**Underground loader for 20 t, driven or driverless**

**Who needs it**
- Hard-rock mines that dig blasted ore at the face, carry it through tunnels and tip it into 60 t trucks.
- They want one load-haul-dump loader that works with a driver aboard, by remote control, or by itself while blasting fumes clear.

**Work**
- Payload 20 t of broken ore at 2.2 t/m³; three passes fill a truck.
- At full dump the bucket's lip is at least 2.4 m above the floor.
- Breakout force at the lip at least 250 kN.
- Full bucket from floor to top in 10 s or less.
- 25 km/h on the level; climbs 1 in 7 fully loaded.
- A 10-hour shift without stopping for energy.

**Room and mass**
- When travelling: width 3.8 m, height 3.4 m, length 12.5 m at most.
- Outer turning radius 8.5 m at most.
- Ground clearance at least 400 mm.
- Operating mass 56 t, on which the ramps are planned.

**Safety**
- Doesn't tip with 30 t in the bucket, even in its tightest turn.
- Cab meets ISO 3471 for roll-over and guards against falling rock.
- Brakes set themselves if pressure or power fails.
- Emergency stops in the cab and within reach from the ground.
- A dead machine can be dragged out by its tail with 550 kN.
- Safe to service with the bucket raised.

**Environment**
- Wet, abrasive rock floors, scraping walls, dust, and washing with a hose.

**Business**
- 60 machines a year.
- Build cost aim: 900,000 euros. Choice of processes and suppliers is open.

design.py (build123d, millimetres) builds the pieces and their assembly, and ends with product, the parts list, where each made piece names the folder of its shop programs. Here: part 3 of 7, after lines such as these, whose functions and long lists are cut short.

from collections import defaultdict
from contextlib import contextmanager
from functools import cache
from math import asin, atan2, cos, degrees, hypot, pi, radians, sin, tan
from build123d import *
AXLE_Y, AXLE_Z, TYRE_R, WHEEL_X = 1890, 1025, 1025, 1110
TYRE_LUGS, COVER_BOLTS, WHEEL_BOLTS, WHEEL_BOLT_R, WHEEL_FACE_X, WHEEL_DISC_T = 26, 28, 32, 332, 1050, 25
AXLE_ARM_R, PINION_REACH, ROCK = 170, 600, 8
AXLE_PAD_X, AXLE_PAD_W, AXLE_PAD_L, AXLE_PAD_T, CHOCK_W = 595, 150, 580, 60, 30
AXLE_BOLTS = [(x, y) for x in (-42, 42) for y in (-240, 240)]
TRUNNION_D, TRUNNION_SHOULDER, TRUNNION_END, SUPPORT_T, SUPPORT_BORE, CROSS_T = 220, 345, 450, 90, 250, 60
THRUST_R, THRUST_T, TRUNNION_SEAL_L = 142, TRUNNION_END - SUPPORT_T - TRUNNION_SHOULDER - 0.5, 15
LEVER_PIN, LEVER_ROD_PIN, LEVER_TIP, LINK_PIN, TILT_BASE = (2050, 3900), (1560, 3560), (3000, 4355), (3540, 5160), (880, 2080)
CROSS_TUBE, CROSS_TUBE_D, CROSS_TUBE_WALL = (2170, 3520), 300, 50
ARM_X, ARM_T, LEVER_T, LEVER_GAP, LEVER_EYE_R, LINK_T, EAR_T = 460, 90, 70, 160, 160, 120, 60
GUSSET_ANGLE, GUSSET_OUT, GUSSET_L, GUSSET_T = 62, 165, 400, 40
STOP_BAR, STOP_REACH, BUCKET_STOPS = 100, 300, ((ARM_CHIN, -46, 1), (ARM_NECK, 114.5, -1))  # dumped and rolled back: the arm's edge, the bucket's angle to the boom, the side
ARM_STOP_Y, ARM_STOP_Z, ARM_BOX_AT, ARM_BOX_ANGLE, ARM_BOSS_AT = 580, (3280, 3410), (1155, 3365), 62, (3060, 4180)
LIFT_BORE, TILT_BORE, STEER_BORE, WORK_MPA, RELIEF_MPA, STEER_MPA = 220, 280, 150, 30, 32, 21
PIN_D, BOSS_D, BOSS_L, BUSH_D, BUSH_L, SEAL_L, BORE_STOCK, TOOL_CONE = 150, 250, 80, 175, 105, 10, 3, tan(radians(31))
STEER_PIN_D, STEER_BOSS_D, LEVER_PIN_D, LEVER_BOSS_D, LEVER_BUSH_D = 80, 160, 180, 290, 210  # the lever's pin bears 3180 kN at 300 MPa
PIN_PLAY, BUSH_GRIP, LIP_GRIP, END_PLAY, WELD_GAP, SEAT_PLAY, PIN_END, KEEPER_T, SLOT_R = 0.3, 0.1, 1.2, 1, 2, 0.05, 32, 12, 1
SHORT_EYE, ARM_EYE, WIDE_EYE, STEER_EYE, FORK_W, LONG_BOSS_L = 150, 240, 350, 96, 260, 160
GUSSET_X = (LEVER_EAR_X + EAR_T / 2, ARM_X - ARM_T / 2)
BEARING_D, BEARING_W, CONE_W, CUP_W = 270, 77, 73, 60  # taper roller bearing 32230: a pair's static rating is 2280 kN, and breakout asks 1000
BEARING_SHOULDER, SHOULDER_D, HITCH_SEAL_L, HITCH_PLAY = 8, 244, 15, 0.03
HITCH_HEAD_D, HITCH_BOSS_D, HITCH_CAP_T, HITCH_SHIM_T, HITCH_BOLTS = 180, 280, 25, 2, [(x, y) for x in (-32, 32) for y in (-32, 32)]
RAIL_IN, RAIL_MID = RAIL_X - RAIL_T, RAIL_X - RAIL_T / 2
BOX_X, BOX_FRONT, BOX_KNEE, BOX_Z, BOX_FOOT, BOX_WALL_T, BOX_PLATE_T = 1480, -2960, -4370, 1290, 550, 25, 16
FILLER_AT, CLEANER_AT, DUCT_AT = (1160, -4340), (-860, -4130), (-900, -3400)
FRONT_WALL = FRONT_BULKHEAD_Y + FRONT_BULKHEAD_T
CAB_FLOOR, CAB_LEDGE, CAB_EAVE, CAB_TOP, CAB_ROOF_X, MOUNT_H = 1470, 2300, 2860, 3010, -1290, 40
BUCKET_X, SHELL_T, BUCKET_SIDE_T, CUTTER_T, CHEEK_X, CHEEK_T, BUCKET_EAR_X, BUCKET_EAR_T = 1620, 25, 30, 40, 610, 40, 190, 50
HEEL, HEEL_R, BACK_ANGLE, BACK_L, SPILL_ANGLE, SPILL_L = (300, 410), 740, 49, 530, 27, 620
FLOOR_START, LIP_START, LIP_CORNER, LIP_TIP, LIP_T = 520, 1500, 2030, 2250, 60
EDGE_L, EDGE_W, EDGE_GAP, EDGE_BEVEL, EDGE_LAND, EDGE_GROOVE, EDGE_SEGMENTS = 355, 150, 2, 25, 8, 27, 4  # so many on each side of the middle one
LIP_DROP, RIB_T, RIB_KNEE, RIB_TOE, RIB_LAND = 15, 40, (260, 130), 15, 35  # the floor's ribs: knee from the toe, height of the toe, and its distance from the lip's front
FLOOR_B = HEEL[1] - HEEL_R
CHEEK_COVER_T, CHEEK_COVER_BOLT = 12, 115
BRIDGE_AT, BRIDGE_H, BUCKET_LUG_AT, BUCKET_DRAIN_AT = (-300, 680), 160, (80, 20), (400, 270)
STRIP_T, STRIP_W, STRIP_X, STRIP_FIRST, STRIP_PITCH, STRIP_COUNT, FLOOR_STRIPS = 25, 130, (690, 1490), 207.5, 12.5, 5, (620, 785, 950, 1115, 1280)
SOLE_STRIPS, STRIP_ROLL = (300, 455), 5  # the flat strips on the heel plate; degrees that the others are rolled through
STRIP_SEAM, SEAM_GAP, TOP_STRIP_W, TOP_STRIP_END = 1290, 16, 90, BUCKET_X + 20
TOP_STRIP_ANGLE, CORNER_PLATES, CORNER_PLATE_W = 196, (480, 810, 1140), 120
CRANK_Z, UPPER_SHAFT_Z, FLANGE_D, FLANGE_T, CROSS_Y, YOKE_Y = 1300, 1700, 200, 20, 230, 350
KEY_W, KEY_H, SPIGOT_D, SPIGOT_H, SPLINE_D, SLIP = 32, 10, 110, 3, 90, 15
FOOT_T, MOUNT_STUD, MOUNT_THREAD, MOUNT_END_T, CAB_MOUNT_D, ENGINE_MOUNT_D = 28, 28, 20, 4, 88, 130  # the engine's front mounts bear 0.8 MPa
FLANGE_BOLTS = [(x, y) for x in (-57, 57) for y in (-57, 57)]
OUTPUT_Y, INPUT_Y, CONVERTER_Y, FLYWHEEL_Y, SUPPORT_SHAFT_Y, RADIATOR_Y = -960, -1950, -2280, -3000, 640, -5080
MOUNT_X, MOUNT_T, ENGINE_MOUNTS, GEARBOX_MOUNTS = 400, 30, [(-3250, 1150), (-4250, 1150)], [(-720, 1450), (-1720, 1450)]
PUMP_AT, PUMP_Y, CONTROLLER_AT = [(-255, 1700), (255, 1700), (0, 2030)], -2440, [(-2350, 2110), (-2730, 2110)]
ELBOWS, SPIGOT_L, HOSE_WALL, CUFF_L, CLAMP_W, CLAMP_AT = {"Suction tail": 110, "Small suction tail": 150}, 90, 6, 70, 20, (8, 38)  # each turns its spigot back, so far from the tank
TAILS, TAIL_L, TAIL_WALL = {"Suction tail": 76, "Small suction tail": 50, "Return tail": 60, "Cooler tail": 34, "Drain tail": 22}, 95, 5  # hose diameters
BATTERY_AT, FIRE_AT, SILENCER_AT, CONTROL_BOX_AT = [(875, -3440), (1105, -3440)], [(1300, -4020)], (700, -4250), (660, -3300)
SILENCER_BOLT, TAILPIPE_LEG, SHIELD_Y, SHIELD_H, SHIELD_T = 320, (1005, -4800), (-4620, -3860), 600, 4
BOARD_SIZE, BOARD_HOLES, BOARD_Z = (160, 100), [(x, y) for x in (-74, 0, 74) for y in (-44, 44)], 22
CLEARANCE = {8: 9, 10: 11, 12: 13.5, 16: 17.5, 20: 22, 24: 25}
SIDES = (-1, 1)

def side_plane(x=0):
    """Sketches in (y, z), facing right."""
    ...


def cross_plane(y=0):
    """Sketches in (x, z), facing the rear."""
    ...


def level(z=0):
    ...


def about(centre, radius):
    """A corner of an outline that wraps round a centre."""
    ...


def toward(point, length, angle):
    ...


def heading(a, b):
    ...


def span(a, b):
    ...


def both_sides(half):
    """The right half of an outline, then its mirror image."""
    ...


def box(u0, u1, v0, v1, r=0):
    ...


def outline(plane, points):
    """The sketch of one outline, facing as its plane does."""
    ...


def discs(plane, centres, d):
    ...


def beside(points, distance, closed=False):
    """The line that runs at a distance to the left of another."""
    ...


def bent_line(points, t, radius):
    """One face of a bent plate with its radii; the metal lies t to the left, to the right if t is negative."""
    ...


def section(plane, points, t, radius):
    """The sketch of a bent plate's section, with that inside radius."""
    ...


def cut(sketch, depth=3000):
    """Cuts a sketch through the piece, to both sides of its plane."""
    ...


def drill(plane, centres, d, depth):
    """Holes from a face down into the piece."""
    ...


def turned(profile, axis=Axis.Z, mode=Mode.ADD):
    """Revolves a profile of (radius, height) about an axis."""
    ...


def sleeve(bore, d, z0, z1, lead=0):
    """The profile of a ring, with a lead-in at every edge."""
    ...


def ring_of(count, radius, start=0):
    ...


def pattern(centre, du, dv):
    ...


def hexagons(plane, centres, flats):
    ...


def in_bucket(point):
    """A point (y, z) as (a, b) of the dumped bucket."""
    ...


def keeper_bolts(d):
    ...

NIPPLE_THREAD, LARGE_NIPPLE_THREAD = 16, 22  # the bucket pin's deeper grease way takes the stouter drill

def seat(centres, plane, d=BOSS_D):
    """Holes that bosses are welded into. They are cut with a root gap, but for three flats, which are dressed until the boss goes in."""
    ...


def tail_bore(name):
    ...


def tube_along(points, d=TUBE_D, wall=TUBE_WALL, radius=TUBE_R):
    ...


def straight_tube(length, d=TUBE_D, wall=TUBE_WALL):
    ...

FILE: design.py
def make_arm_box():
    """A channel on the arm's inner face."""
    with BuildPart() as p:
        extrude(section(level(), [(0, -105), (-95, -105), (-95, 105), (0, 105)], -8, 16), 210, both=True)
    return p.part


def make_arm_doubler():
    """Stiffens the arm above the lift pin."""
    with BuildPart() as p:
        extrude(outline(side_plane(), [(2420, 3690, 30), (2060, 3620, 200), (1780, 3650, 200), (1300, 3620, 70), (1230, 3330, 70), (1560, 3440, 100),
            (1760, 3590, 150), (2060, 3580, 150), (2420, 3580, 30)]), 8, both=True)
    return p.part


def make_arm_boss():
    with BuildPart() as p:
        extrude(discs(side_plane(), [ARM_BOSS_AT], 140), 5, both=True)
    return p.part


def make_cross_tube():
    return straight_tube(2 * ARM_X - ARM_T, CROSS_TUBE_D, CROSS_TUBE_WALL)


def beside_lever(out, length):
    """The ends of a line that passes the lever's pin on the side away from the cross tube."""
    return [toward(toward(LEVER_PIN, out, GUSSET_ANGLE + 90), way * length / 2, GUSSET_ANGLE) for way in SIDES]


def make_lever_ear():
    corners = [(*corner, 15) for corner in beside_lever(GUSSET_OUT + GUSSET_T + 20, GUSSET_L + 40)]
    with BuildPart() as p:
        extrude(outline(side_plane(), [*corners, about(LEVER_PIN, 205), about(CROSS_TUBE, 190)]), EAR_T / 2, both=True)
        seat([LEVER_PIN], side_plane(), LEVER_BOSS_D)
        seat([CROSS_TUBE], side_plane(), CROSS_TUBE_D)
    return p.part


def make_lever_gusset():
    """Ties the ear to the arm. The lever's pin lies between it and the cross tube: each takes half, and the tube is hardly twisted."""
    with BuildPart() as p:
        extrude(outline(side_plane(), beside_lever(GUSSET_OUT, GUSSET_L) + beside_lever(GUSSET_OUT + GUSSET_T, GUSSET_L)[::-1]),
            (GUSSET_X[1] - GUSSET_X[0]) / 2, both=True)
    return p.part


LEVER_KEEPERS = {LEVER_ROD_PIN: GUSSET_ANGLE - 90, LEVER_TIP: -65}  # each keeper lies on the side of its eye that bears no load at breakout
LEVER_SHIM_PLATE, LEVER_SHIM_PLAY = (LEVER_GAP - SHORT_EYE) / 2, 0.2
LEVER_SHIM_T = LEVER_SHIM_PLATE - LEVER_SHIM_PLAY


def lever_side(bore):
    with BuildPart() as p:
        extrude(outline(side_plane(), [about(LEVER_ROD_PIN, LEVER_EYE_R), (1640, 3930, 600), (2150, 4370, 800), about(LEVER_TIP, 150), (2380, 4080, 300),
            about(LEVER_PIN, 200)]), LEVER_T / 2, both=True)
        seat([LEVER_PIN], side_plane(), LEVER_BOSS_D)
        cut(discs(side_plane(), LEVER_KEEPERS, bore))
        cut(discs(side_plane(), [toward(toward(at, v, angle), u, angle + 90) for at, angle in LEVER_KEEPERS.items() for u, v in keeper_bolts(PIN_D)], 16))
    return p.part


def make_lever_side():
    """The end eyes are bored in the plate itself, in line after welding, so that no weld carries the cylinder's 1970 kN: each bears 94 MPa."""
    with BuildPart() as p:
        add(lever_side(PIN_D))
        chamfer(p.edges().filter_by(GeomType.CIRCLE).filter_by(lambda edge: abs(edge.radius - PIN_D / 2) < 0.01), 1)
    return p.part


def lever_shim(t):
    with BuildPart() as p:
        extrude(discs(level(), [(0, 0)], BOSS_D), t)
        cut(discs(level(), [(0, 0)], PIN_D + PIN_PLAY))
    return p.part


def make_lever_shim():
    """A thrust washer between the lever's plate and the eye. It is ground to suit the welded lever, and so sets the end play."""
    return lever_shim(LEVER_SHIM_T)


def make_lever_web():
    with BuildPart() as p:
        extrude(outline(side_plane(), [(1830, 4060, 40), (2160, 4345, 700), (2620, 4428, 40), (2780, 4205, 20), (2370, 4100, 250), about(LEVER_PIN, 185)]),
            LEVER_GAP / 2, both=True)
        cut(discs(side_plane(), [LEVER_PIN], LEVER_BOSS_D + 10))
    return p.part


def make_link():
    length = span(LEVER_TIP, LINK_PIN)
    with BuildPart() as p:
        extrude(outline(side_plane(), [about((0, 0), 150), (length / 2, -85, 900), about((length, 0), 150), (length / 2, 85, 900)]), LINK_T / 2, both=True)
        seat([(0, 0), (length, 0)], side_plane())
    return p.part


TILT_GUARD_Y, TILT_GUARD_BOLTS = 175, pattern((0, 0), 45, 60)


def make_tilt_guard():
    """About the rod's pin: it rides on the rod's eye, over the rod."""
    with BuildPart() as p:
        extrude(section(level(-1105), [(-205, TILT_GUARD_Y - 90), (-205, TILT_GUARD_Y), (205, TILT_GUARD_Y), (205, TILT_GUARD_Y - 90)], 8, 16), 1220)
        cut(discs(cross_plane(), TILT_GUARD_BOLTS, CLEARANCE[12]))
        cut(outline(cross_plane(), box(-150, 150, -200, -185, 6)))
    return p.part


# Bucket

INSIDE_R = HEEL_R - SHELL_T
BACK_TOP = toward(toward(HEEL, INSIDE_R, 90 + BACK_ANGLE), BACK_L, BACK_ANGLE)
RECESS_KNEE, RECESS_ANGLE = (330, 150), 121
RECESS_FOOT_B = FLOOR_B + SHELL_T * (1 - cos(radians(RECESS_ANGLE)))
RECESS_LINE = [toward(RECESS_KNEE, (RECESS_FOOT_B - RECESS_KNEE[1]) / sin(radians(RECESS_ANGLE)), RECESS_ANGLE), RECESS_KNEE, BACK_TOP]


def make_heel_plate():
    corner = (HEEL[0] - INSIDE_R / tan(radians(BACK_ANGLE / 2)), FLOOR_B + SHELL_T)
    with BuildPart() as p:
        extrude(section(side_plane(), [(FLOOR_START, FLOOR_B + SHELL_T), corner, BACK_TOP], SHELL_T, INSIDE_R), (BUCKET_X - CHEEK_X - CHEEK_T) / 2, both=True)
    return p.part


def make_bucket_floor():
    with BuildPart() as p:
        extrude(outline(level(FLOOR_B), box(-BUCKET_X, BUCKET_X, FLOOR_START, LIP_START)), SHELL_T)
    return p.part


LIP_EDGE = both_sides([(BUCKET_X, LIP_CORNER - EDGE_W), ((EDGE_L + EDGE_GAP) / 2, LIP_TIP - EDGE_W)])


def make_lip():
    """A spade lip; the cutting edge is welded to its front in segments."""
    with BuildPart() as p:
        extrude(outline(level(), [(-BUCKET_X, LIP_START), (BUCKET_X, LIP_START), *LIP_EDGE]), LIP_T)
    return p.part


def edge_segment(profile):
    with BuildPart() as p:
        extrude(outline(side_plane(), profile), EDGE_L / 2, both=True)
    return p.part


def make_edge_segment():
    """Its back is bevelled from both faces. The weld fills both grooves and joins it to the lip through the whole thickness; it is ground flush."""
    back = EDGE_W - EDGE_GROOVE
    return edge_segment([(0, 0), (back, 0), (EDGE_W, EDGE_GROOVE), (EDGE_W, LIP_T - EDGE_GROOVE), (back, LIP_T),
        ((LIP_T - EDGE_LAND) / tan(radians(EDGE_BEVEL)), LIP_T), (0, EDGE_LAND)])


def rib_nose(x):
    """A rib's corners along floor and lip, up its toe and back to its knee. Its outer face is at x."""
    floor, lip, (corner, tip) = FLOOR_B + SHELL_T, FLOOR_B - LIP_DROP + LIP_T, LIP_EDGE[:2]
    toe = tip[1] + (x - tip[0]) * tan(radians(heading(tip, corner))) - RIB_LAND
    return [(LIP_START - 25, floor), (LIP_START - 5, lip), (toe, lip), (toe, lip + RIB_TOE), (toe - RIB_KNEE[0], lip + RIB_KNEE[1], 600)]


def make_floor_rib():
    """In line with an ear, it takes the breakout from the spade's tip back to the pins"""
    on_wall = lambda b: toward(RECESS_KNEE, (b - RECESS_KNEE[1]) / sin(radians(RECESS_ANGLE)), RECESS_ANGLE)
    with BuildPart() as p:
        extrude(outline(side_plane(), [on_wall(FLOOR_B + SHELL_T), *rib_nose(BUCKET_EAR_X + BUCKET_EAR_T), on_wall(RECESS_KNEE[1] - 50)]), RIB_T / 2, both=True)
    return p.part


def make_spill_guard():
    with BuildPart() as p:
        extrude(outline(level(), box(-BUCKET_X, BUCKET_X, 0, SPILL_L)), SHELL_T)
    return p.part


def make_recess_wall():
    with BuildPart() as p:
        extrude(section(side_plane(), RECESS_LINE, SHELL_T, 3 * SHELL_T), CHEEK_X, both=True)
    return p.part


CUTTING_EDGE = [(LIP_CORNER - 60, FLOOR_B + 60, 20), (1150, 280, 1500), (690, 1130, 1200), (660, 1610, 30)]


def make_bucket_side():
    with BuildPart() as p:
        extrude(outline(side_plane(), [(LIP_CORNER - 60, FLOOR_B), *CUTTING_EDGE, (70, 1320, 200), about(HEEL, HEEL_R)]), BUCKET_SIDE_T / 2, both=True)
        cut(discs(side_plane(), [in_bucket(LINK_PIN)], 80))  # a drift reaches the link's pin here
        cut(discs(side_plane(), [BUCKET_DRAIN_AT], 24.5))
    return p.part


def make_side_cutter():
    with BuildPart() as p:
        extrude(outline(side_plane(), [(LIP_CORNER - 60, FLOOR_B + 20), *CUTTING_EDGE, (150, 1345, 30), (440, 440, 1500), (1050, FLOOR_B + 20, 30)]),
            CUTTER_T / 2, both=True)
    return p.part


def make_cheek():
    """Closes the recess, and stands out of the heel as a rib, which runs out flush with the wear strips. Inside, it runs on over the floor and carries the lip."""
    with BuildPart() as p:
        extrude(outline(side_plane(), [(FLOOR_START, FLOOR_B - STRIP_T), (FLOOR_START, FLOOR_B + SHELL_T), *rib_nose(CHEEK_X + CHEEK_T), (440, 60, 300),
            (BACK_TOP[0] + 25, BACK_TOP[1]), BACK_TOP,
                                       (-120, 1220, 40), about((HEEL[0] - 20, HEEL[1] + 25), HEEL_R + 25 + STRIP_T)]), CHEEK_T / 2, both=True)
        seat([(0, 0)], side_plane())
        cut(discs(side_plane(), [in_bucket(LINK_PIN)], PIN_D + 10))  # the link's pin goes in here
        cut(discs(side_plane(), pattern(in_bucket(LINK_PIN), 0, CHEEK_COVER_BOLT), 16))
    return p.part


def make_cheek_cover():
    """Shuts that hole from the recess, so that no fines run on the link's joint"""
    with BuildPart() as p:
        extrude(outline(level(), [about((0, -CHEEK_COVER_BOLT), 25), about((5, 0), 90), about((0, CHEEK_COVER_BOLT), 25), about((-5, 0), 90)]), CHEEK_COVER_T)
        cut(discs(level(), pattern((0, 0), 0, CHEEK_COVER_BOLT), CLEARANCE[16]))
    return p.part


def make_bucket_ear():
    back = beside(bent_line(RECESS_LINE, SHELL_T, 3 * SHELL_T), SHELL_T)
    start = toward(back[0], 60, RECESS_ANGLE)
    with BuildPart() as p:
        extrude(outline(side_plane(), [start, back[1], toward(back[2], 60, heading(back[2], back[1])), (-190, 1150, 30), (-370, 800, 400),
            about(in_bucket(LINK_PIN), 160), (-190, 220, 200), about((0, 0), 175), (300, -325, 60)]), BUCKET_EAR_T / 2, both=True)
        seat([(0, 0), in_bucket(LINK_PIN)], side_plane())
    return p.part


def make_ear_bridge():
    """Joins the two ears behind the link's eye."""
    with BuildPart() as p:
        extrude(outline(cross_plane(), both_sides([(BUCKET_EAR_X, 0), (BUCKET_EAR_X, BRIDGE_H)]) + [(0, 60, 400)]), 10, both=True)
    return p.part


def make_bucket_stop():
    """A bar from ear to cheek, which meets the arm's edge."""
    half = (CHEEK_X - BUCKET_EAR_X - BUCKET_EAR_T) / 2
    with BuildPart() as p:
        extrude(outline(level(), box(-half, half, -STOP_BAR / 2, STOP_BAR / 2)), STOP_BAR / 2, both=True)
    return p.part


def wear_strip(length, width):
    with BuildPart() as p:
        extrude(outline(level(), box(-length / 2, length / 2, -width / 2, width / 2, 6)), STRIP_T)
    return p.part


def make_wear_strip():
    return wear_strip(STRIP_SEAM - SEAM_GAP - STRIP_X[0], STRIP_W)


def make_short_wear_strip():
    return wear_strip(STRIP_X[1] - STRIP_SEAM, STRIP_W)

def heel_wear_strip(length):
    """Rolled to lie on the heel, whose axis is HEEL_R below it."""
    corner = (0, HEEL_R / cos(radians(STRIP_ROLL / 2)) - HEEL_R)
    with BuildPart() as p:
        extrude(section(side_plane(), [toward(corner, STRIP_W / 2, 180 + STRIP_ROLL / 2), corner, toward(corner, STRIP_W / 2, -STRIP_ROLL / 2)], STRIP_T,
            HEEL_R), length / 2, both=True)
    return p.part


def make_heel_wear_strip():
    return heel_wear_strip(STRIP_SEAM - SEAM_GAP - STRIP_X[0])


def make_short_heel_wear_strip():
    return heel_wear_strip(STRIP_X[1] - STRIP_SEAM)


def make_top_wear_strip():
    return wear_strip(STRIP_SEAM - SEAM_GAP - STRIP_X[0], TOP_STRIP_W)


def make_short_top_wear_strip():
    return wear_strip(TOP_STRIP_END - STRIP_SEAM, TOP_STRIP_W)


def make_corner_wear_plate():
    return wear_strip(CORNER_PLATE_W, 310)


def make_stop_board():
    with BuildPart() as p:
        extrude(outline(level(), box(-BOARD_SIZE[0] / 2, BOARD_SIZE[0] / 2, -BOARD_SIZE[1] / 2, BOARD_SIZE[1] / 2)), 1.6)
        cut(discs(level(), BOARD_HOLES, 3.2))
    return p.part


# Bought: fasteners, seals and bearings

HEX_HEADS = {8: (13, 5.3), 10: (16, 6.4), 12: (18, 7.5), 16: (24, 10), 20: (30, 12.5), 24: (36, 15)}


@cache
def make_bolt(d, length):
    with BuildPart() as p:
        extrude(hexagons(level(), [(0, 0)], HEX_HEADS[d][0]), HEX_HEADS[d][1])
        turned([(0, 0), (d / 2, 0), (d / 2, 0.6 - length), (d / 2 - 0.6, -length), (0, -length)])
    return p.part


def make_nut():
    with BuildPart() as p:
        extrude(hexagons(level(), [(0, 0)], 16), 8.4)
        turned([(0, 8.4), (7.5, 8.4), (6.4, 11.4), (0, 11.4)])
        cut(discs(level(), [(0, 0)], 10))
    return p.part


WASHER_T = 2.5


def make_large_washer():
    return round_part(box(5.25, 15, 0, WASHER_T))


def make_blind_nut():
    return round_part([(0, -18), (6, -18), (6, 0), (12.5, 0), (12.5, -20), (10, -23), (0, -23)])


def make_board_screw():
    with BuildPart() as p:
        turned([(0, -8), (1.2, -8), (1.5, -7.6), (1.5, 0), (2.8, 0), (2.8, 1.1), (1.6, 2.4), (0, 2.4)])
    return p.part


def grease_nipple(thread, flats):
    """Cone head, DIN 71412 A: the gun's coupler, 15 across, is pushed straight on, down the pin's well."""
    with BuildPart() as p:
        turned([(0, -8), (thread / 2, -8), (thread / 2, 0), (4, 4), (2.4, 7), (3.25, 8), (3.25, 9), (2, 11), (0, 11)])
        extrude(hexagons(level(), [(0, 0)], flats), 4)
    return p.part


def make_grease_nipple():
    return grease_nipple(NIPPLE_THREAD, 17)


def make_large_grease_nipple():
    return grease_nipple(LARGE_NIPPLE_THREAD, 24)


def round_part(profile, axis=Axis.Z):
    with BuildPart() as p:
        turned(profile, axis)
    return p.part


def lip_seal(shaft, seat, width):
    """Its lip is drawn free, smaller than the shaft that it wipes."""
    lip = (shaft - LIP_GRIP) / 2
    return round_part([(lip + 4, 0), (seat / 2, 0), (seat / 2, width), (lip + 6, width), (lip + 6, 3), (lip + 1.5, width - 3), (lip, width - 4)])


def make_pin_seal():
    return lip_seal(PIN_D, BUSH_D, SEAL_L)


def make_lever_seal():
    return lip_seal(LEVER_PIN_D, LEVER_BUSH_D, SEAL_L)


def make_hitch_seal():
    return lip_seal(HITCH_HEAD_D, BEARING_D, HITCH_SEAL_L)


def make_trunnion_seal():
    return lip_seal(TRUNNION_D, SUPPORT_BORE, TRUNNION_SEAL_L)


def make_thrust_seal():
    """A V-ring on the bush's flange. Its lip, drawn free, wipes the axle's shoulder, and lets spent grease out past the thrust face."""
    return round_part([(THRUST_R + r, z - THRUST_T) for r, z in ((0, 3), (6, -1.2), (6.5, -0.4), (2.5, 4), (6.5, 4), (6.5, 9), (0, 9))])


def make_bearing_cup():
    return round_part([(BEARING_D / 2, 0), (BEARING_D / 2, CUP_W), (128, CUP_W), (113, 0)])


def make_bearing_cone():
    """With its rollers and cage."""
    return round_part([(PIN_D / 2, BEARING_W - CONE_W), (113.98, BEARING_W - CONE_W), (127.98, CUP_W), (126, CUP_W + 6), (102, BEARING_W), (PIN_D / 2, BEARING_W)])


def mount_foot(d):
    """A mount's two steel ends are bonded to its rubber. The catch that keeps them from parting is left out"""
    return round_part([(0, -MOUNT_STUD), (8, -MOUNT_STUD), (8, 0), (d / 2, 0), (d / 2, MOUNT_END_T), (0, MOUNT_END_T)])


def under_mount_head(d):
    floor, under = MOUNT_H - MOUNT_THREAD - 2, MOUNT_H - MOUNT_END_T
    return [(d / 2, under), (14, under), (14, floor), (0, floor)]


def mount_rubber(d):
    return round_part([(0, MOUNT_END_T), (d / 2, MOUNT_END_T), (d / 2 - 3, MOUNT_H / 2, 40), *under_mount_head(d)])


def mount_head(d):
    floor = MOUNT_H - MOUNT_THREAD
    return round_part([*under_mount_head(d), (0, floor), (8, floor), (8, MOUNT_H), (d / 2, MOUNT_H)])


def make_rubber_mount_foot():
    return mount_foot(CAB_MOUNT_D)


def make_rubber_mount():
    return mount_rubber(CAB_MOUNT_D)


def make_rubber_mount_head():
    return mount_head(CAB_MOUNT_D)


def make_engine_mount_foot():
    return mount_foot(ENGINE_MOUNT_D)


def make_engine_mount():
    return mount_rubber(ENGINE_MOUNT_D)


def make_engine_mount_head():
    return mount_head(ENGINE_MOUNT_D)


# Bought: wheels and axles. x runs along the axle, the pinion points to +y

def make_tyre():
    half = [(419, 355.5), (508, 355.5), (540, 405, 30), (730, 452, 500), (995, 405, 25), (1019, 250, 600)]
    room = [(419, 320), (700, 420, 200), (900, 340, 120)]
    groove = [(1040, -10), (975, -10), (965, 300), (890, 450), (1040, 450)]
    with BuildPart() as p:
        turned([*half, (TYRE_R, 100), (TYRE_R, -100), *[(r, -x, *k) for r, x, *k in half[::-1]], *[(r, -x, *k) for r, x, *k in room], *room[::-1]])
        planes = [(side, Plane.XZ.rotated((0, 0, 360 / TYRE_LUGS * (i + (side > 0) / 2)))) for side in SIDES for i in range(TYRE_LUGS)]
        cut([outline(plane, [(r, side * (x + 50 * (x < 0))) for r, x in groove]) for side, plane in planes], 30)
    return p.part


def make_rim():
    """Five pieces, drawn as one. Its disc lies on the hub's flange."""
    face = WHEEL_FACE_X - WHEEL_X
    with BuildPart() as p:
        turned([(419, -355.5), (419, 355.5), (508, 355.5), (508, 395, 18), (470, 395), (462, 378), (432, 378), (428, 402), (398, 402), (394, 385), (368, 372),
            (368, 335), (395, 310), (395, face + WHEEL_DISC_T),
                (290.5, face + WHEEL_DISC_T), (290.5, face), (395, face), (395, -395), (508, -395, 18), (508, -355.5)])
        cut(discs(level(), ring_of(WHEEL_BOLTS, WHEEL_BOLT_R), CLEARANCE[24]))
    return p.part


def axle_housing(front):
    end = [(AXLE_ARM_R, 690), (300, 690), (300, 960), (278, 960), (278, 715), (110, 715), (110, 1235), (50, 1235)]
    half = [(300, 130, 60), (AXLE_ARM_R, 340, 100), *end, (50, 680), (105, 660), (105, 320), (265, 100)]
    with BuildPart() as p:
        turned(half + [(265, 0), (300, 0)], Axis.X)
        mirror(about=Plane.YZ)
        nose = [(160, TRUNNION_SHOULDER), (TRUNNION_D / 2 - 0.15, TRUNNION_SHOULDER), (TRUNNION_D / 2 - 0.15, TRUNNION_END + 5)]
        turned([(0, 280), (115, 280), (115, 245), (160, 245), *nose, (0, TRUNNION_END + 5)], Axis.Y)
        if front:
            extrude([outline(level(AXLE_ARM_R), box(side * AXLE_PAD_X - AXLE_PAD_W / 2, side * AXLE_PAD_X + AXLE_PAD_W / 2, -AXLE_PAD_L / 2, AXLE_PAD_L / 2,
                15)) for side in SIDES], -28)
            extrude([outline(level(AXLE_ARM_R), box(side * AXLE_PAD_X - AXLE_PAD_W / 2, side * AXLE_PAD_X + AXLE_PAD_W / 2, way * 165 - 22, way * 165 + 22))
                for side in SIDES for way in SIDES], -AXLE_ARM_R)
            cut(discs(level(AXLE_ARM_R), [(side * AXLE_PAD_X + x, y) for side in SIDES for x, y in AXLE_BOLTS], CLEARANCE[24]), 30)
        else:
            turned([(r, -y) for r, y in [(0, 280), (115, 280), (115, 245), (160, 245), *nose, (0, TRUNNION_END + 5)]], Axis.Y)
        turned(box(0, 60.1, 200, PINION_REACH), Axis.Y, Mode.SUBTRACT)
    return p.part


def make_front_axle_housing():
    return axle_housing(True)


def make_rear_axle_housing():
    return axle_housing(False)


def make_differential():
    """Crown wheel, cage, half shafts and sun wheels."""
    shaft = [(49.9, 130), (49.9, 1250), (58, 1250), (58, 1350), (0, 1350)]
    return round_part([*[(r, -x) for r, x in shaft[::-1]], (120, -110), (253, -90), (253, -55.5), (165, -36.4), (125, -36.4), (125, 90), *shaft], Axis.X)


def flange(y, way, d=FLANGE_D):
    """The profile of a drive flange whose face is at y."""
    return [(d / 2, y - way * FLANGE_T), (d / 2, y), (0, y)]


def keyed_flange(y, way):
    """Four threads, the recess that centres the shaft, and the slot for its face key, which carries the torque."""
    drill(cross_plane(y), FLANGE_BOLTS, 16, -way * FLANGE_T)
    drill(cross_plane(y), [(0, 0)], SPIGOT_D, -way * (SPIGOT_H + 0.5))
    extrude(outline(cross_plane(y), box(-KEY_W / 2 - 0.05, KEY_W / 2 + 0.05, -FLANGE_D, FLANGE_D)), way * (KEY_H + 0.5), mode=Mode.SUBTRACT)


def face_key(y, way):
    """The shaft's side of such a flange."""
    extrude(outline(cross_plane(y), box(-KEY_W / 2, KEY_W / 2, 2 - FLANGE_D / 2, FLANGE_D / 2 - 2)), -way * KEY_H)
    extrude(discs(cross_plane(y), [(0, 0)], SPIGOT_D - 0.04), -way * SPIGOT_H)
    drill(cross_plane(y), FLANGE_BOLTS, CLEARANCE[16], -way * FLANGE_T)


def make_pinion():
    with BuildPart() as p:
        turned([(0, 165), (35.9, 165), (55, 253), (60, 258), (60, PINION_REACH - FLANGE_T), *flange(PINION_REACH, 1)], Axis.Y)
        keyed_flange(PINION_REACH, 1)
    return p.part


def make_hub():
    with BuildPart() as p:
        turned([(112, 760), (175, 760), (175, 962), (290, 962), (290, 1005), (372, 1005), (372, WHEEL_FACE_X), (290, WHEEL_FACE_X), (290, 1400), (240, 1400),
            (230, 1418), (0, 1425),
                (0, 1385), (268, 1385), (268, 1232), (175, 1232), (175, 1150), (150, 1150), (150, 1060), (175, 1060), (175, 990), (112, 990)], Axis.X)
        extrude(hexagons(side_plane(1400), ring_of(COVER_BOLTS, 266), 30), 14)
        extrude(hexagons(side_plane(1415), [(150, 0)], 36), 18)
        cut(discs(side_plane(WHEEL_FACE_X), ring_of(WHEEL_BOLTS, WHEEL_BOLT_R), 24), 50)
    return p.part


def make_hub_bearing():
    return round_part([(110.1, 0), (175, 0), (175, 56), (150, 70), (110.1, 70)], Axis.X)


def make_planet_set():
    with BuildPart() as p:
        extrude(discs(side_plane(1385), [(0, 0)], 450), -28)
        extrude(discs(side_plane(1357), ring_of(3, 145), 173), -105)
    return p.part


def make_ring_gear():
    return round_part([(52, 1235), (264, 1235), (264, 1352), (232, 1352), (232, 1248), (52, 1248)], Axis.X)


def make_brake_discs():
    return round_part([(175, 790), *[c for x in range(790, 930, 30) for c in ((270, x), (270, x + 16), (185, x + 16), (185, x + 30))][:-1], (175, 926)], Axis.X)


def make_brake_piston():
    """Springs behind it press the discs; oil draws it back."""
    return round_part([(190, 715), (278, 715), (278, 789), (190, 789)], Axis.X)


def make_face_seal():
    return round_part(box(235, 278, 935, 961), Axis.X)


# Bought: drive line

CARDAN_END = [(0, 0), (FLANGE_D / 2, 0), (FLANGE_D / 2, FLANGE_T), (58, FLANGE_T), (58, 70), (85, 80), (85, 130)]  # the crosses run in line, and are drawn as their rings
SPLINE_Y = (CARDAN_END[-1][1], 195)


def make_cardan_slip_end():
    """Its splines, drawn plain, slide in the other half of the shaft."""
    with BuildPart() as p:
        turned([*CARDAN_END, *[(SPLINE_D / 2, y) for y in SPLINE_Y], (0, SPLINE_Y[1])], Axis.Y)
        face_key(0, -1)
    return p.part


def cardan(length):
    bore, mouth, floor = SPLINE_D / 2 + 0.05, SPLINE_Y[0] + SLIP, SPLINE_Y[1] + SLIP
    with BuildPart() as p:
        turned([*[(r, length - y) for r, y in CARDAN_END], (62, length - 145), (62, mouth), (bore, mouth), (bore, floor), (0, floor)], Axis.Y)
        face_key(length, 1)
    return p.part


def make_short_cardan():
    return cardan(INPUT_Y - CONVERTER_Y)


def make_front_cardan():
    return cardan(AXLE_Y - PINION_REACH - SUPPORT_SHAFT_Y)


CROSS_PIN, FORK_IN, FORK_OUT, FORK_R, HITCH_SPLINE = 52, 76, 114, 44, 85  # at stall, 18.7 kNm bend the ears with 170 MPa


def yoke_ears(plane, back):
    """A fork about a cross at the origin, whose pins lie along the plane's normal."""
    for side in SIDES:
        extrude(outline(plane.offset(side * FORK_IN), [about((0, 0), FORK_R), (back, -FORK_R), (back, FORK_R)]), side * (FORK_OUT - FORK_IN))
    cut(discs(plane, [(0, 0)], CROSS_PIN + 0.1))


def make_hitch_cross():
    with BuildPart() as p:
        for axis in (Axis.X, Axis.Z):
            half = [(32, FORK_IN - 0.1), (CROSS_PIN / 2, FORK_IN - 0.1), (CROSS_PIN / 2, FORK_OUT), (0, FORK_OUT)]
            turned([(r, -h) for r, h in half[::-1]] + half, axis)
    return p.part


def make_hitch_yoke():
    reach = YOKE_Y - CROSS_Y
    with BuildPart() as p:
        turned(box(0, FLANGE_D / 2, -reach, FLANGE_T - reach), Axis.Y)
        extrude(outline(cross_plane(-reach), box(-FORK_OUT, FORK_OUT, 6 - FORK_R, FORK_R - 6)), -2 * FLANGE_T)
        yoke_ears(side_plane(), -reach)
        face_key(-reach, -1)
    return p.part


def slip_shaft_end():
    extrude(outline(cross_plane(80), box(-FORK_R, FORK_R, -FORK_OUT, FORK_OUT)), -38)
    yoke_ears(Plane((0, 0, 0), (0, 1, 0), (0, 0, 1)), 80)


def make_hitch_shaft_sleeve():
    """Its splines are drawn as a hexagon"""
    with BuildPart() as p:
        slip_shaft_end()
        turned(box(0, 65, 100, 300), Axis.Y)
        extrude(hexagons(cross_plane(300), [(0, 0)], HITCH_SPLINE + 0.2), 175, mode=Mode.SUBTRACT)
    return p.part


def make_hitch_shaft_spline():
    with BuildPart() as p:
        slip_shaft_end()
        extrude(hexagons(cross_plane(100), [(0, 0)], HITCH_SPLINE), -190)
    return p.part


def make_support_bearing():
    back = FRONT_WALL
    with BuildPart() as p:
        extrude(outline(cross_plane(back), box(-130, 130, -130, 130, 25)), -25)
        turned(box(0, 100, back, back + 100), Axis.Y)
        cut(discs(cross_plane(), [(0, 0)], 110.2) + discs(cross_plane(), pattern((0, 0), 105, 105), CLEARANCE[16]))
    return p.part


def make_support_shaft():
    with BuildPart() as p:
        turned([*flange(YOKE_Y, -1)[::-1], (55, YOKE_Y + FLANGE_T), (55, SUPPORT_SHAFT_Y - FLANGE_T), *flange(SUPPORT_SHAFT_Y, 1)], Axis.Y)
        keyed_flange(YOKE_Y, -1)
        keyed_flange(SUPPORT_SHAFT_Y, 1)
    return p.part


def along_y(z, x=0):
    return Axis((x, 0, z), (0, 1, 0))


def feet(mounts, inner):
    """Four feet, each with a bolt hole over its rubber mount."""
    for y, z in mounts:
        extrude([outline(level(z + MOUNT_H), [(side * inner, y - 80), (side * inner, y + 80), about((side * MOUNT_X, y), 50)]) for side in SIDES], FOOT_T)
        cut(discs(level(z + MOUNT_H), pattern((0, y), MOUNT_X, 0), CLEARANCE[16]), 40)


IDLER_Z = AXLE_Z + 240 + 117.5


def make_gearbox_case():
    with BuildPart() as p:
        extrude(outline(cross_plane(-570), [about((0, AXLE_Z), 290), (300, 1400), about((0, UPPER_SHAFT_Z), 310), (-300, 1400)]), 310)
        turned([(0, -880), (300, -880), (300, -1300), (285, -1300), (285, -1800), (150, -1890), (0, -1890)], along_y(UPPER_SHAFT_Z))
        extrude(outline(level(UPPER_SHAFT_Z + 250), box(-130, 130, -1650, -1100, 20)), 110)
        feet(GEARBOX_MOUNTS, 190)
        extrude(outline(cross_plane(-640), [about((0, AXLE_Z), 250), about((0, UPPER_SHAFT_Z), 270)]), 170, mode=Mode.SUBTRACT)
        turned([(0, -800), (255, -800), (255, -1770), (50.1, -1770), (50.1, -1900), (0, -1900)], along_y(UPPER_SHAFT_Z), Mode.SUBTRACT)
        cut(discs(cross_plane(), [(0, AXLE_Z)], 110.2), 900)
        turned(box(0, 30.1, -850.5, -599.5), along_y(IDLER_Z), Mode.SUBTRACT)
    return p.part


def make_gearbox_input():
    """The clutch drums of the planetary stages, and the upper transfer gear."""
    drums = [c for y in range(-1720, -1000, 150) for c in ((235, y), (235, y + 110), (120, y + 110), (120, y + 150))]
    with BuildPart() as p:
        turned([*flange(INPUT_Y, -1)[::-1], (50, INPUT_Y + FLANGE_T), (50, -1720), *drums, (120, -780), (200, -780), (200, -670), (0, -670)], Axis.Y)
        keyed_flange(INPUT_Y, -1)
    return p.part


def make_gearbox_idler():
    return round_part([(0, -850), (30, -850), (30, -780), (117, -780), (117, -670), (30, -670), (30, -600), (0, -600)], Axis.Y)


def make_gearbox_output():
    with BuildPart() as p:
        turned([*flange(OUTPUT_Y, -1)[::-1], (55, OUTPUT_Y + FLANGE_T), (55, -780), (240, -780), (240, -670), (55, -670), (55, -YOKE_Y - FLANGE_T),
            *flange(-YOKE_Y, 1)], Axis.Y)
        keyed_flange(OUTPUT_Y, -1)
        keyed_flange(-YOKE_Y, 1)
    return p.part


BELL_BOLTS = [(x, CRANK_Z + z) for x, z in ring_of(12, 530.2 / 2, 15)]  # SAE 1 flywheel housing
TURBINE_AT, EXHAUST_D, EXHAUST_Y, BELLOWS_X = (330, -3920, 1900), 138, -4090, (435, 555)
PUMP_L, FAN_PUMP_L, INTAKE_X, INTAKE_Z, DUCT_D, COMPRESSOR_AT = 282, 230, -470, 1770, 210, (-250, -4180, 1640)
BELL_PILOT, PUMP_PILOT, PUMP_BOLT = 511.2, 127, 90.5  # SAE 1, and SAE C two-bolt pads


def make_engine():
    """Six cylinders in line, with flywheel housing, turbocharger, intake, charge and exhaust pipes, filters, starter, alternator and refrigerant compressor."""
    front, rear = FLYWHEEL_Y - 170, -4420
    with BuildPart() as p:
        extrude(outline(cross_plane(front), both_sides([(200, 830, 40), (210, 1090), (270, 1130), (270, 1400), (190, 1520), (190, 2010, 15), (140, 2010),
            (130, 2140, 30)])), front - rear)
        turned(box(0, 300, front, FLYWHEEL_Y), along_y(CRANK_Z))
        turned(box(0, 170, rear - 70, rear), along_y(CRANK_Z))
        extrude(outline(cross_plane(front - 80), box(-290, -190, 1830, 1960, 25)), 1090)
        extrude(outline(cross_plane(front - 80), box(190, 260, 1840, 1940, 25)), 1090)
        turned([(0, -3560), (60, -3560), (135, -3590, 30), (135, -3680, 30), (60, -3700), (60, -3780), (125, -3800, 30), (125, -3890, 30), (70, TURBINE_AT[1]),
            (0, TURBINE_AT[1])], along_y(TURBINE_AT[2], TURBINE_AT[0]))
        x, _, z = TURBINE_AT
        add(tube_along([(INTAKE_X, DUCT_AT[1], INTAKE_Z), (-358, DUCT_AT[1], INTAKE_Z), (-358, front + 80, z), (x, front + 80, z), (x, -3580, z)], 116, 0, 100))
        extrude(discs(side_plane(INTAKE_X), [(DUCT_AT[1], INTAKE_Z)], DUCT_D), 10)
        add(tube_along([(x, -3635, z + 90), (x, -3635, 2195), (-240, -3635, 2195), (-240, -3635, z)], 84, 0, 90))
        add(tube_along([TURBINE_AT, (x, EXHAUST_Y, z), (BELLOWS_X[0], EXHAUST_Y, z)], EXHAUST_D, 0, 95))
        turned(box(0, 90, rear + 10, rear + 260), along_y(1640, 270))
        turned(box(0, 65, rear + 10, COMPRESSOR_AT[1]), along_y(COMPRESSOR_AT[2], COMPRESSOR_AT[0]))
        turned(box(0, 70, front - 560, front - 200), along_y(1400, -325))
        extrude(discs(level(1480), [(-255, y) for y in (-3750, -3890, -4030)], 135), 290)
        feet(ENGINE_MOUNTS, 260)
        turned(box(0, BELL_PILOT / 2, FLYWHEEL_Y - 12, FLYWHEEL_Y), along_y(CRANK_Z), Mode.SUBTRACT)
        turned([(0, FLYWHEEL_Y), (245, FLYWHEEL_Y), (245, front + 30), (60.1, front + 30), (60.1, rear + 40), (0, rear + 40)], along_y(CRANK_Z), Mode.SUBTRACT)
        drill(cross_plane(FLYWHEEL_Y), BELL_BOLTS, 10, -30)
    return p.part


DRIVE_PINS = ring_of(8, 160)


def make_crankshaft():
    """With the flywheel, which takes the converter's drive pins."""
    with BuildPart() as p:
        turned([(0, -4379.8), (60, -4379.8), (60, FLYWHEEL_Y - 130), (235, FLYWHEEL_Y - 130), (235, FLYWHEEL_Y - 30), (0, FLYWHEEL_Y - 30)], Axis.Y)
        drill(cross_plane(FLYWHEEL_Y - 30), DRIVE_PINS, 30.1, -42)
    return p.part


def make_converter_case():
    with BuildPart() as p:
        turned([(0, FLYWHEEL_Y - 10), (BELL_PILOT / 2 - 0.1, FLYWHEEL_Y - 10), (BELL_PILOT / 2 - 0.1, FLYWHEEL_Y), (290, FLYWHEEL_Y), (290, FLYWHEEL_Y + 15),
            (250, FLYWHEEL_Y + 15), (250, -2660), (0, -2660)], along_y(CRANK_Z))
        extrude(outline(cross_plane(PUMP_Y), [about((0, CRANK_Z), 245), about(PUMP_AT[1], 125), about(PUMP_AT[2], 125), about(PUMP_AT[0], 125)]), 220)
        turned(box(0, 90, PUMP_Y, CONVERTER_Y - 60), along_y(UPPER_SHAFT_Z))
        turned([(0, FLYWHEEL_Y - 10), (232, FLYWHEEL_Y - 10), (232, -2690), (50.1, -2690), (50.1, -2600), (0, -2600)], along_y(CRANK_Z), Mode.SUBTRACT)
        extrude(outline(cross_plane(PUMP_Y - 60), [about((0, CRANK_Z), 210), about((0, UPPER_SHAFT_Z), 205)]), 120, mode=Mode.SUBTRACT)
        turned(box(0, 50.1, PUMP_Y - 70, CONVERTER_Y), along_y(UPPER_SHAFT_Z), Mode.SUBTRACT)
        cut(discs(cross_plane(FLYWHEEL_Y), BELL_BOLTS, CLEARANCE[10]), 16)
        drill(cross_plane(PUMP_Y), PUMP_AT, PUMP_PILOT, -14)
        drill(cross_plane(PUMP_Y), [c for at in PUMP_AT for c in pattern(at, 0, PUMP_BOLT)], 16, -36)
    return p.part


def make_converter_rotor():
    """Impeller and turbine with the lock-up clutch shut, and the lower updrive gear."""
    with BuildPart() as p:
        turned([(0, FLYWHEEL_Y - 30), (200, FLYWHEEL_Y - 30), (225, -2900, 60), (200, -2720, 50), (50, -2720), (50, -2605), (199.5, -2605), (199.5, -2515),
            (0, -2515)], Axis.Y)
        extrude(discs(cross_plane(FLYWHEEL_Y - 30), DRIVE_PINS, 30), 40)
    return p.part


def make_converter_output():
    with BuildPart() as p:
        turned([(0, -2605), (199.5, -2605), (199.5, -2515), (50, -2515), (50, CONVERTER_Y - FLANGE_T), *flange(CONVERTER_Y, 1)], Axis.Y)
        keyed_flange(CONVERTER_Y, 1)
    return p.part


def pump(length):
    with BuildPart() as p:
        extrude(outline(cross_plane(), [about((0, -PUMP_BOLT), 22), about((0, 0), 78), about((0, PUMP_BOLT), 22), about((-1, 0), 78)]), -22)
        turned(box(0, PUMP_PILOT / 2 - 0.05, -12, 0), Axis.Y)
        extrude(outline(cross_plane(22), box(-85, 85, -68, 68, 30)), 22 - length)
        cut(discs(cross_plane(), pattern((0, 0), 0, PUMP_BOLT), CLEARANCE[16]))
    return p.part


def make_pump():
    return pump(PUMP_L)


def make_fan_pump():
    return pump(FAN_PUMP_L)


FAN_Z, FAN_R = 1760, 410


def make_radiator():
    """Water core, oil core and condenser, with shroud and fan motor."""
    with BuildPart() as p:
        extrude(outline(level(BOX_Z), box(-700, 700, -130, 130, 10)), 950)
        extrude([outline(level(BOX_Z), box(side * RAIL_MID - 40, side * RAIL_MID + 40, -200, 200)) for side in SIDES], 15)
        turned(box(FAN_R + 10, FAN_R + 25, 130, 290), along_y(FAN_Z))
        extrude(outline(cross_plane(270), box(-FAN_R - 15, FAN_R + 15, FAN_Z - 25, FAN_Z + 25)), -20)
        turned(box(0, FAN_R + 25, 290, 293), along_y(FAN_Z))
        cut([outline(cross_plane(291.5), box(x - 5, x + 5, FAN_Z + way * 25, FAN_Z + way * (FAN_R ** 2 - x ** 2) ** 0.5)) for x in range(-392, 393, 16)
            for way in SIDES], 1.5)  # the fan's guard
        turned(box(0, 70, 262, 325), along_y(FAN_Z))
        turned(box(0, 20.1, 240, 305), along_y(FAN_Z), Mode.SUBTRACT)
        cut([outline(cross_plane(-130), box(x - 12, x + 12, BOX_Z + 90, BOX_Z + 860)) for x in range(-640, 641, 80)], 25)
        cut(discs(level(BOX_Z), pattern((0, 0), RAIL_MID, 170), CLEARANCE[16]), 20)
    return p.part


def make_fan():
    with BuildPart() as p:
        turned([(0, 160), (100, 160), (100, 249), (20, 249), (20, 300), (0, 300)], Axis.Y)
        for angle in range(0, 360, 45):
            blade = Plane((0, 205, 0), z_dir=(0, 0, 1), x_dir=(cos(radians(28)), sin(radians(28)), 0)).rotated((0, angle, 0))
            extrude(outline(Plane((0, 205, 0), blade.x_dir, blade.z_dir).offset(60), box(-75, 75, -3, 3)), FAN_R - 70)
    return p.part


# Bought: cylinders. Each lies along z from its base pin, whose axis is x

CYLINDERS = {  # bore, barrel, rod, stroke, closed length, eye radius, eye width, pin, barrel's start
    "Lift": (LIFT_BORE, 260, 130, 865, 1505, 120, ARM_EYE, PIN_D, 130),
    "Tilt": (TILT_BORE, 330, 140, 430, 1524, 130, SHORT_EYE, PIN_D, 220),
    "Steering": (STEER_BORE, 180, 80, 560, 1168, 75, STEER_EYE, STEER_PIN_D, 150),
}
PISTON_L, GLAND_L, BASE_L, PORT_H = 100, 75, 40, 40
BLOCK_H = {"Lift": 75, "Tilt": 75, "Steering": PORT_H}  # the high port blocks hold a load-holding valve for each side of the piston
PORT_SIDE = {"Lift": 0, "Tilt": 180, "Steering": -90}  # of the port block, about the barrel from +y


def barrel(name):
    bore, d, rod, stroke, _, eye, width, pin_d, start = CYLINDERS[name]
    top = start + BASE_L + PISTON_L + stroke
    with BuildPart() as p:
        turned([(0, start), (d / 2 - 15, start), (d / 2, start + 15), (d / 2, top + GLAND_L - 10), (d / 2 - 10, top + GLAND_L), (rod / 2 + 0.1, top + GLAND_L),
            (rod / 2 + 0.1, top), (bore / 2, top), (bore / 2, start + BASE_L), (0, start + BASE_L)])
        extrude(outline(side_plane(), [about((0, 0), eye), (0.55 * eye, start + 20), (-0.55 * eye, start + 20)]),
            (width if name != "Lift" else width - 30) / 2, both=True)
        extrude(discs(side_plane(), [(0, 0)], 2 * eye - 20), width / 2, both=True)
        ports = Plane.XY.rotated((0, 0, PORT_SIDE[name]))
        for z, length, half, height in ((start + 30, 80, 50, BLOCK_H[name]), (top - 50, 50, 24, PORT_H)):
            extrude(outline(ports.offset(z), box(-half, half, (bore + d) / 4, d / 2 + height)), length)
        if BLOCK_H[name] > PORT_H:
            extrude(hexagons(ports.offset(start + 110), pattern((0, d / 2 + BLOCK_H[name] - 22), 27, 0), 36), 60)
        extrude(discs(ports.offset(start + 110), [(0, d / 2 + PORT_H / 2)], 30), top - start - 160)
        cut(discs(side_plane(), [(0, 0)], pin_d))
    return p.part


def piston_rod(name, end):
    """From the rod's pin down to the piston."""
    bore, _, rod, _, closed, _, _, _, start = CYLINDERS[name]
    foot = start + BASE_L - closed
    return round_part([(0, foot), (bore / 2 - 0.1, foot), (bore / 2 - 0.1, foot + PISTON_L), (rod / 2, foot + PISTON_L), (rod / 2, -end), (0, -end)])


def rod_eye(name, end):
    _, _, rod, _, _, eye, width, pin_d, _ = CYLINDERS[name]
    with BuildPart() as p:
        extrude(outline(side_plane(), [about((0, 0), eye), (-rod / 2, -end), (rod / 2, -end)]), width / 2, both=True)
        if name == "Tilt":
            extrude(outline(side_plane(), box(0, TILT_GUARD_Y, -80, 80)), width / 2, both=True)
            drill(cross_plane(TILT_GUARD_Y), TILT_GUARD_BOLTS, 12, -28)
        cut(discs(side_plane(), [(0, 0)], pin_d))
    return p.part


def make_lift_barrel():
    return barrel("Lift")


def make_lift_rod():
    return piston_rod("Lift", 290)


def make_lift_fork():
    with BuildPart() as p:
        extrude(outline(side_plane(), [about((0, 0), 125), (-95, -290, 20), (95, -290, 20)]), FORK_W / 2, both=True)
        cut(outline(cross_plane(), box(-SHORT_EYE / 2 - END_PLAY, SHORT_EYE / 2 + END_PLAY, -225, 200, 20)))
        cut(discs(side_plane(), [(0, 0)], PIN_D))
        for side in SIDES:
            drill(side_plane(side * FORK_W / 2), keeper_bolts(PIN_D), 16, side * 38)
    return p.part


def make_tilt_barrel():
    return barrel("Tilt")


def make_tilt_rod():
    return piston_rod("Tilt", 170)


def make_tilt_eye():
    return rod_eye("Tilt", 170)


def make_steering_barrel():
    return barrel("Steering")


def make_steering_rod():
    return piston_rod("Steering", 140)


def make_steering_eye():
    return rod_eye("Steering", 140)


# Bought: hydraulics, air and fittings

def valve_block(width, height, depth, spools, bolts, thread):
    """Stands on its back at z = 0, with a solenoid at both ends of each spool."""
    with BuildPart() as p:
        extrude(outline(level(), box(-width / 2, width / 2, -height / 2, height / 2, 10)), depth)
        extrude(discs(cross_plane(), [(x, depth / 2) for x in spools], 55), height / 2 + 60, both=True)
        drill(level(), bolts, thread, -2.5 * thread)
    return p.part


def make_implement_valve():
    return valve_block(440, 220, 180, (-110, 0, 110), pattern((0, 0), 170, 60), 16)


def make_two_spool_valve():
    return valve_block(260, 150, 140, (-50, 50), pattern((0, 0), 100, 45), 12)


def make_brake_valve():
    """On top, a pressure-reducing solenoid for each axle and the parking solenoid; below, a pressure sensor for each axle and the low-pressure switch. All share one plug."""
    with BuildPart() as p:
        extrude(outline(level(), box(-130, 130, -75, 75, 10)), 140)
        extrude(discs(cross_plane(75), [(x, 70) for x in (-80, 0, 80)], 50), -60)
        extrude(hexagons(cross_plane(-75), [(x, 70) for x in (-80, 0, 80)], 27), 60)
        drill(level(), pattern((0, 0), 100, 45), 12, -30)
    return p.part


def make_charging_valve():
    """Gives the accumulators first call on the pump, and holds its load signal up until they are full; the rest goes on to the fan."""
    with BuildPart() as p:
        foot_plate(220, 80, pattern((0, 0), 90, 0))
        extrude(outline(level(), box(-65, 65, -55, 55, 8)), 100)
        extrude(hexagons(cross_plane(-55), pattern((0, 55), 30, 0), 32), 35)
    return p.part


def make_accumulator():
    with BuildPart() as p:
        extrude(outline(level(), box(-110, 110, -30, 30, 10)), 20)
        turned([(0, -170), (20, -170), (20, -150), (68, -130, 45), (68, 170, 60), (0, 190)], Axis((0, 0, 78), (0, 1, 0)))
        cut(discs(level(), pattern((0, 0), 90, 0), CLEARANCE[12]))
    return p.part


def foot_plate(width, length, bolts, t=10):
    extrude(outline(level(), box(-width / 2, width / 2, -length / 2, length / 2, 12)), t)
    cut(discs(level(), bolts, CLEARANCE[12]), t)


CLEANER_Z, PRECLEANER_X, INTAKE_D, STUB_L, DUCT_REACH = 410, 40, 150, 270, 330
CLEANER_OUT, DUCT_IN = Vector(160, 0, CLEANER_Z), Vector(0, 0, 200)
INTAKE_WAY = (Vector(*DUCT_AT) + DUCT_IN - Vector(*CLEANER_AT) - CLEANER_OUT).normalized()


def make_air_cleaner():
    with BuildPart() as p:
        foot_plate(430, 160, pattern((0, 0), 190, 0))
        extrude([outline(level(), box(x - 12, x + 12, -75, 75)) for x in (-140, 140)], CLEANER_Z - 150)
        turned([(0, -300), (170, -292), (172, -270), (205, -270), (205, -245), (190, -245), (190, 280, 40), (90, 300), (0, 300)],
            Axis((0, 0, CLEANER_Z), (1, 0, 0)))
        lid = Plane((-290, 0, CLEANER_Z), (0, 1, 1), (-1, 0, 0))
        extrude(outline(lid, box(-165, 165, -4, 4)), 14)
        extrude(outline(lid.offset(-55), box(185, 245, -18, 18, 8)), 50)  # the lid's rib and clamp
        turned(box(0, INTAKE_D / 2, 0, STUB_L), Axis(CLEANER_OUT, INTAKE_WAY))
        turned([(0, CLEANER_Z), (130, CLEANER_Z), (130, CLEANER_Z + 245), (110, CLEANER_Z + 245), (110, CLEANER_Z + 275), (0, CLEANER_Z + 275)],
            Axis((PRECLEANER_X, 0, 0), (0, 0, 1)))
    return p.part


def make_precleaner():
    return round_part([(0, 30), (110, 30), (110, 0), (150, 0), (205, 60, 30), (210, 190), (218, 195), (218, 215), (205, 220), (190, 285, 30), (165, 290),
        (165, 310, 10), (0, 318)])


def make_intake_duct():
    with BuildPart() as p:
        foot_plate(260, 380, pattern((0, 0), 0, 165))
        extrude(outline(level(), box(-125, 125, -135, 135, 15)), 170)
        add(tube_along([(0, 0, 160), (0, 0, INTAKE_Z - BOX_Z), (DUCT_REACH, 0, INTAKE_Z - BOX_Z)], DUCT_D, 4, 260))
        turned(box(0, INTAKE_D / 2, 60, STUB_L), Axis(DUCT_IN, -INTAKE_WAY))
    return p.part


def make_silencer():
    """Lagged all over, and clear of the deck. Its tailpipe runs back past the walkway, and blows off the corner of the tail."""
    inlet = Vector(BELLOWS_X[1], EXHAUST_Y, TURBINE_AT[2]) - Vector(*SILENCER_AT, BOX_Z)
    leg, high = Vector(TAILPIPE_LEG) - Vector(SILENCER_AT), 720
    with BuildPart() as p:
        foot_plate(120, 2 * SILENCER_BOLT + 50, pattern((0, 0), 0, SILENCER_BOLT))
        extrude([outline(level(), box(-55, 55, y - 15, y + 15)) for y in (-210, 210)], 220)
        turned([(0, -285), (155, -280, 20), (155, 280, 20), (0, 285)], along_y(340))
        add(tube_along([inlet, (0, inlet.Y, inlet.Z), (0, inlet.Y, 400)], EXHAUST_D, 6, 130))
        add(tube_along([(0, -170, 400), (0, -170, high), (leg.X, -170, high), (leg.X, -760, high), (*toward((leg.X, -760), 160, -60), high)], EXHAUST_D, 6, 140))
        extrude(outline(level(), box(leg.X - 40, leg.X + 40, leg.Y - 85, leg.Y + 85, 12)), 10)
        extrude(discs(level(), [(leg.X, leg.Y)], 34), high - 65)
        cut(discs(level(), pattern((leg.X, leg.Y), 0, 60), CLEARANCE[12]), 10)
    return p.part


def hose_tail(name):
    """Welded on the tank's wall at z = 0, it reaches through the rail."""
    return round_part(sleeve(tail_bore(name), TAILS[name], 0, TAIL_L))


def elbow_mouth(name):
    return Vector(0, TAILS[name] + SPIGOT_L, ELBOWS[name])


def hose_elbow(name):
    """Welded on the tank's wall at z = 0. It turns toward +y beyond the rail, so that its spigot and the clamps lie in the open bay."""
    d = TAILS[name] - 2 * HOSE_WALL
    return tube_along([(0, 0, 0), (0, 0, ELBOWS[name]), elbow_mouth(name)], d, (d - tail_bore(name)) / 2, TAILS[name])


def hose_end(name):
    """The length of hose that is pushed over the spigot."""
    return straight_tube(CUFF_L, TAILS[name], HOSE_WALL)


def hose_clamp(name):
    """Drawn tight, a little into the hose."""
    r = TAILS[name] / 2
    with BuildPart() as p:
        turned(box(r - 0.3, r + 1, 0, CLAMP_W))
        extrude(outline(level(3), box(-18, 18, r + 0.2, r + 12, 3)), CLAMP_W - 6)
    return p.part


def make_suction_hose_end():
    return hose_end("Suction tail")


def make_small_suction_hose_end():
    return hose_end("Small suction tail")


def make_suction_clamp():
    return hose_clamp("Suction tail")


def make_small_suction_clamp():
    return hose_clamp("Small suction tail")

def make_suction_tail():
    return hose_elbow("Suction tail")


def make_small_suction_tail():
    return hose_elbow("Small suction tail")


def make_return_tail():
    return hose_tail("Return tail")


def make_cooler_tail():
    return hose_tail("Cooler tail")
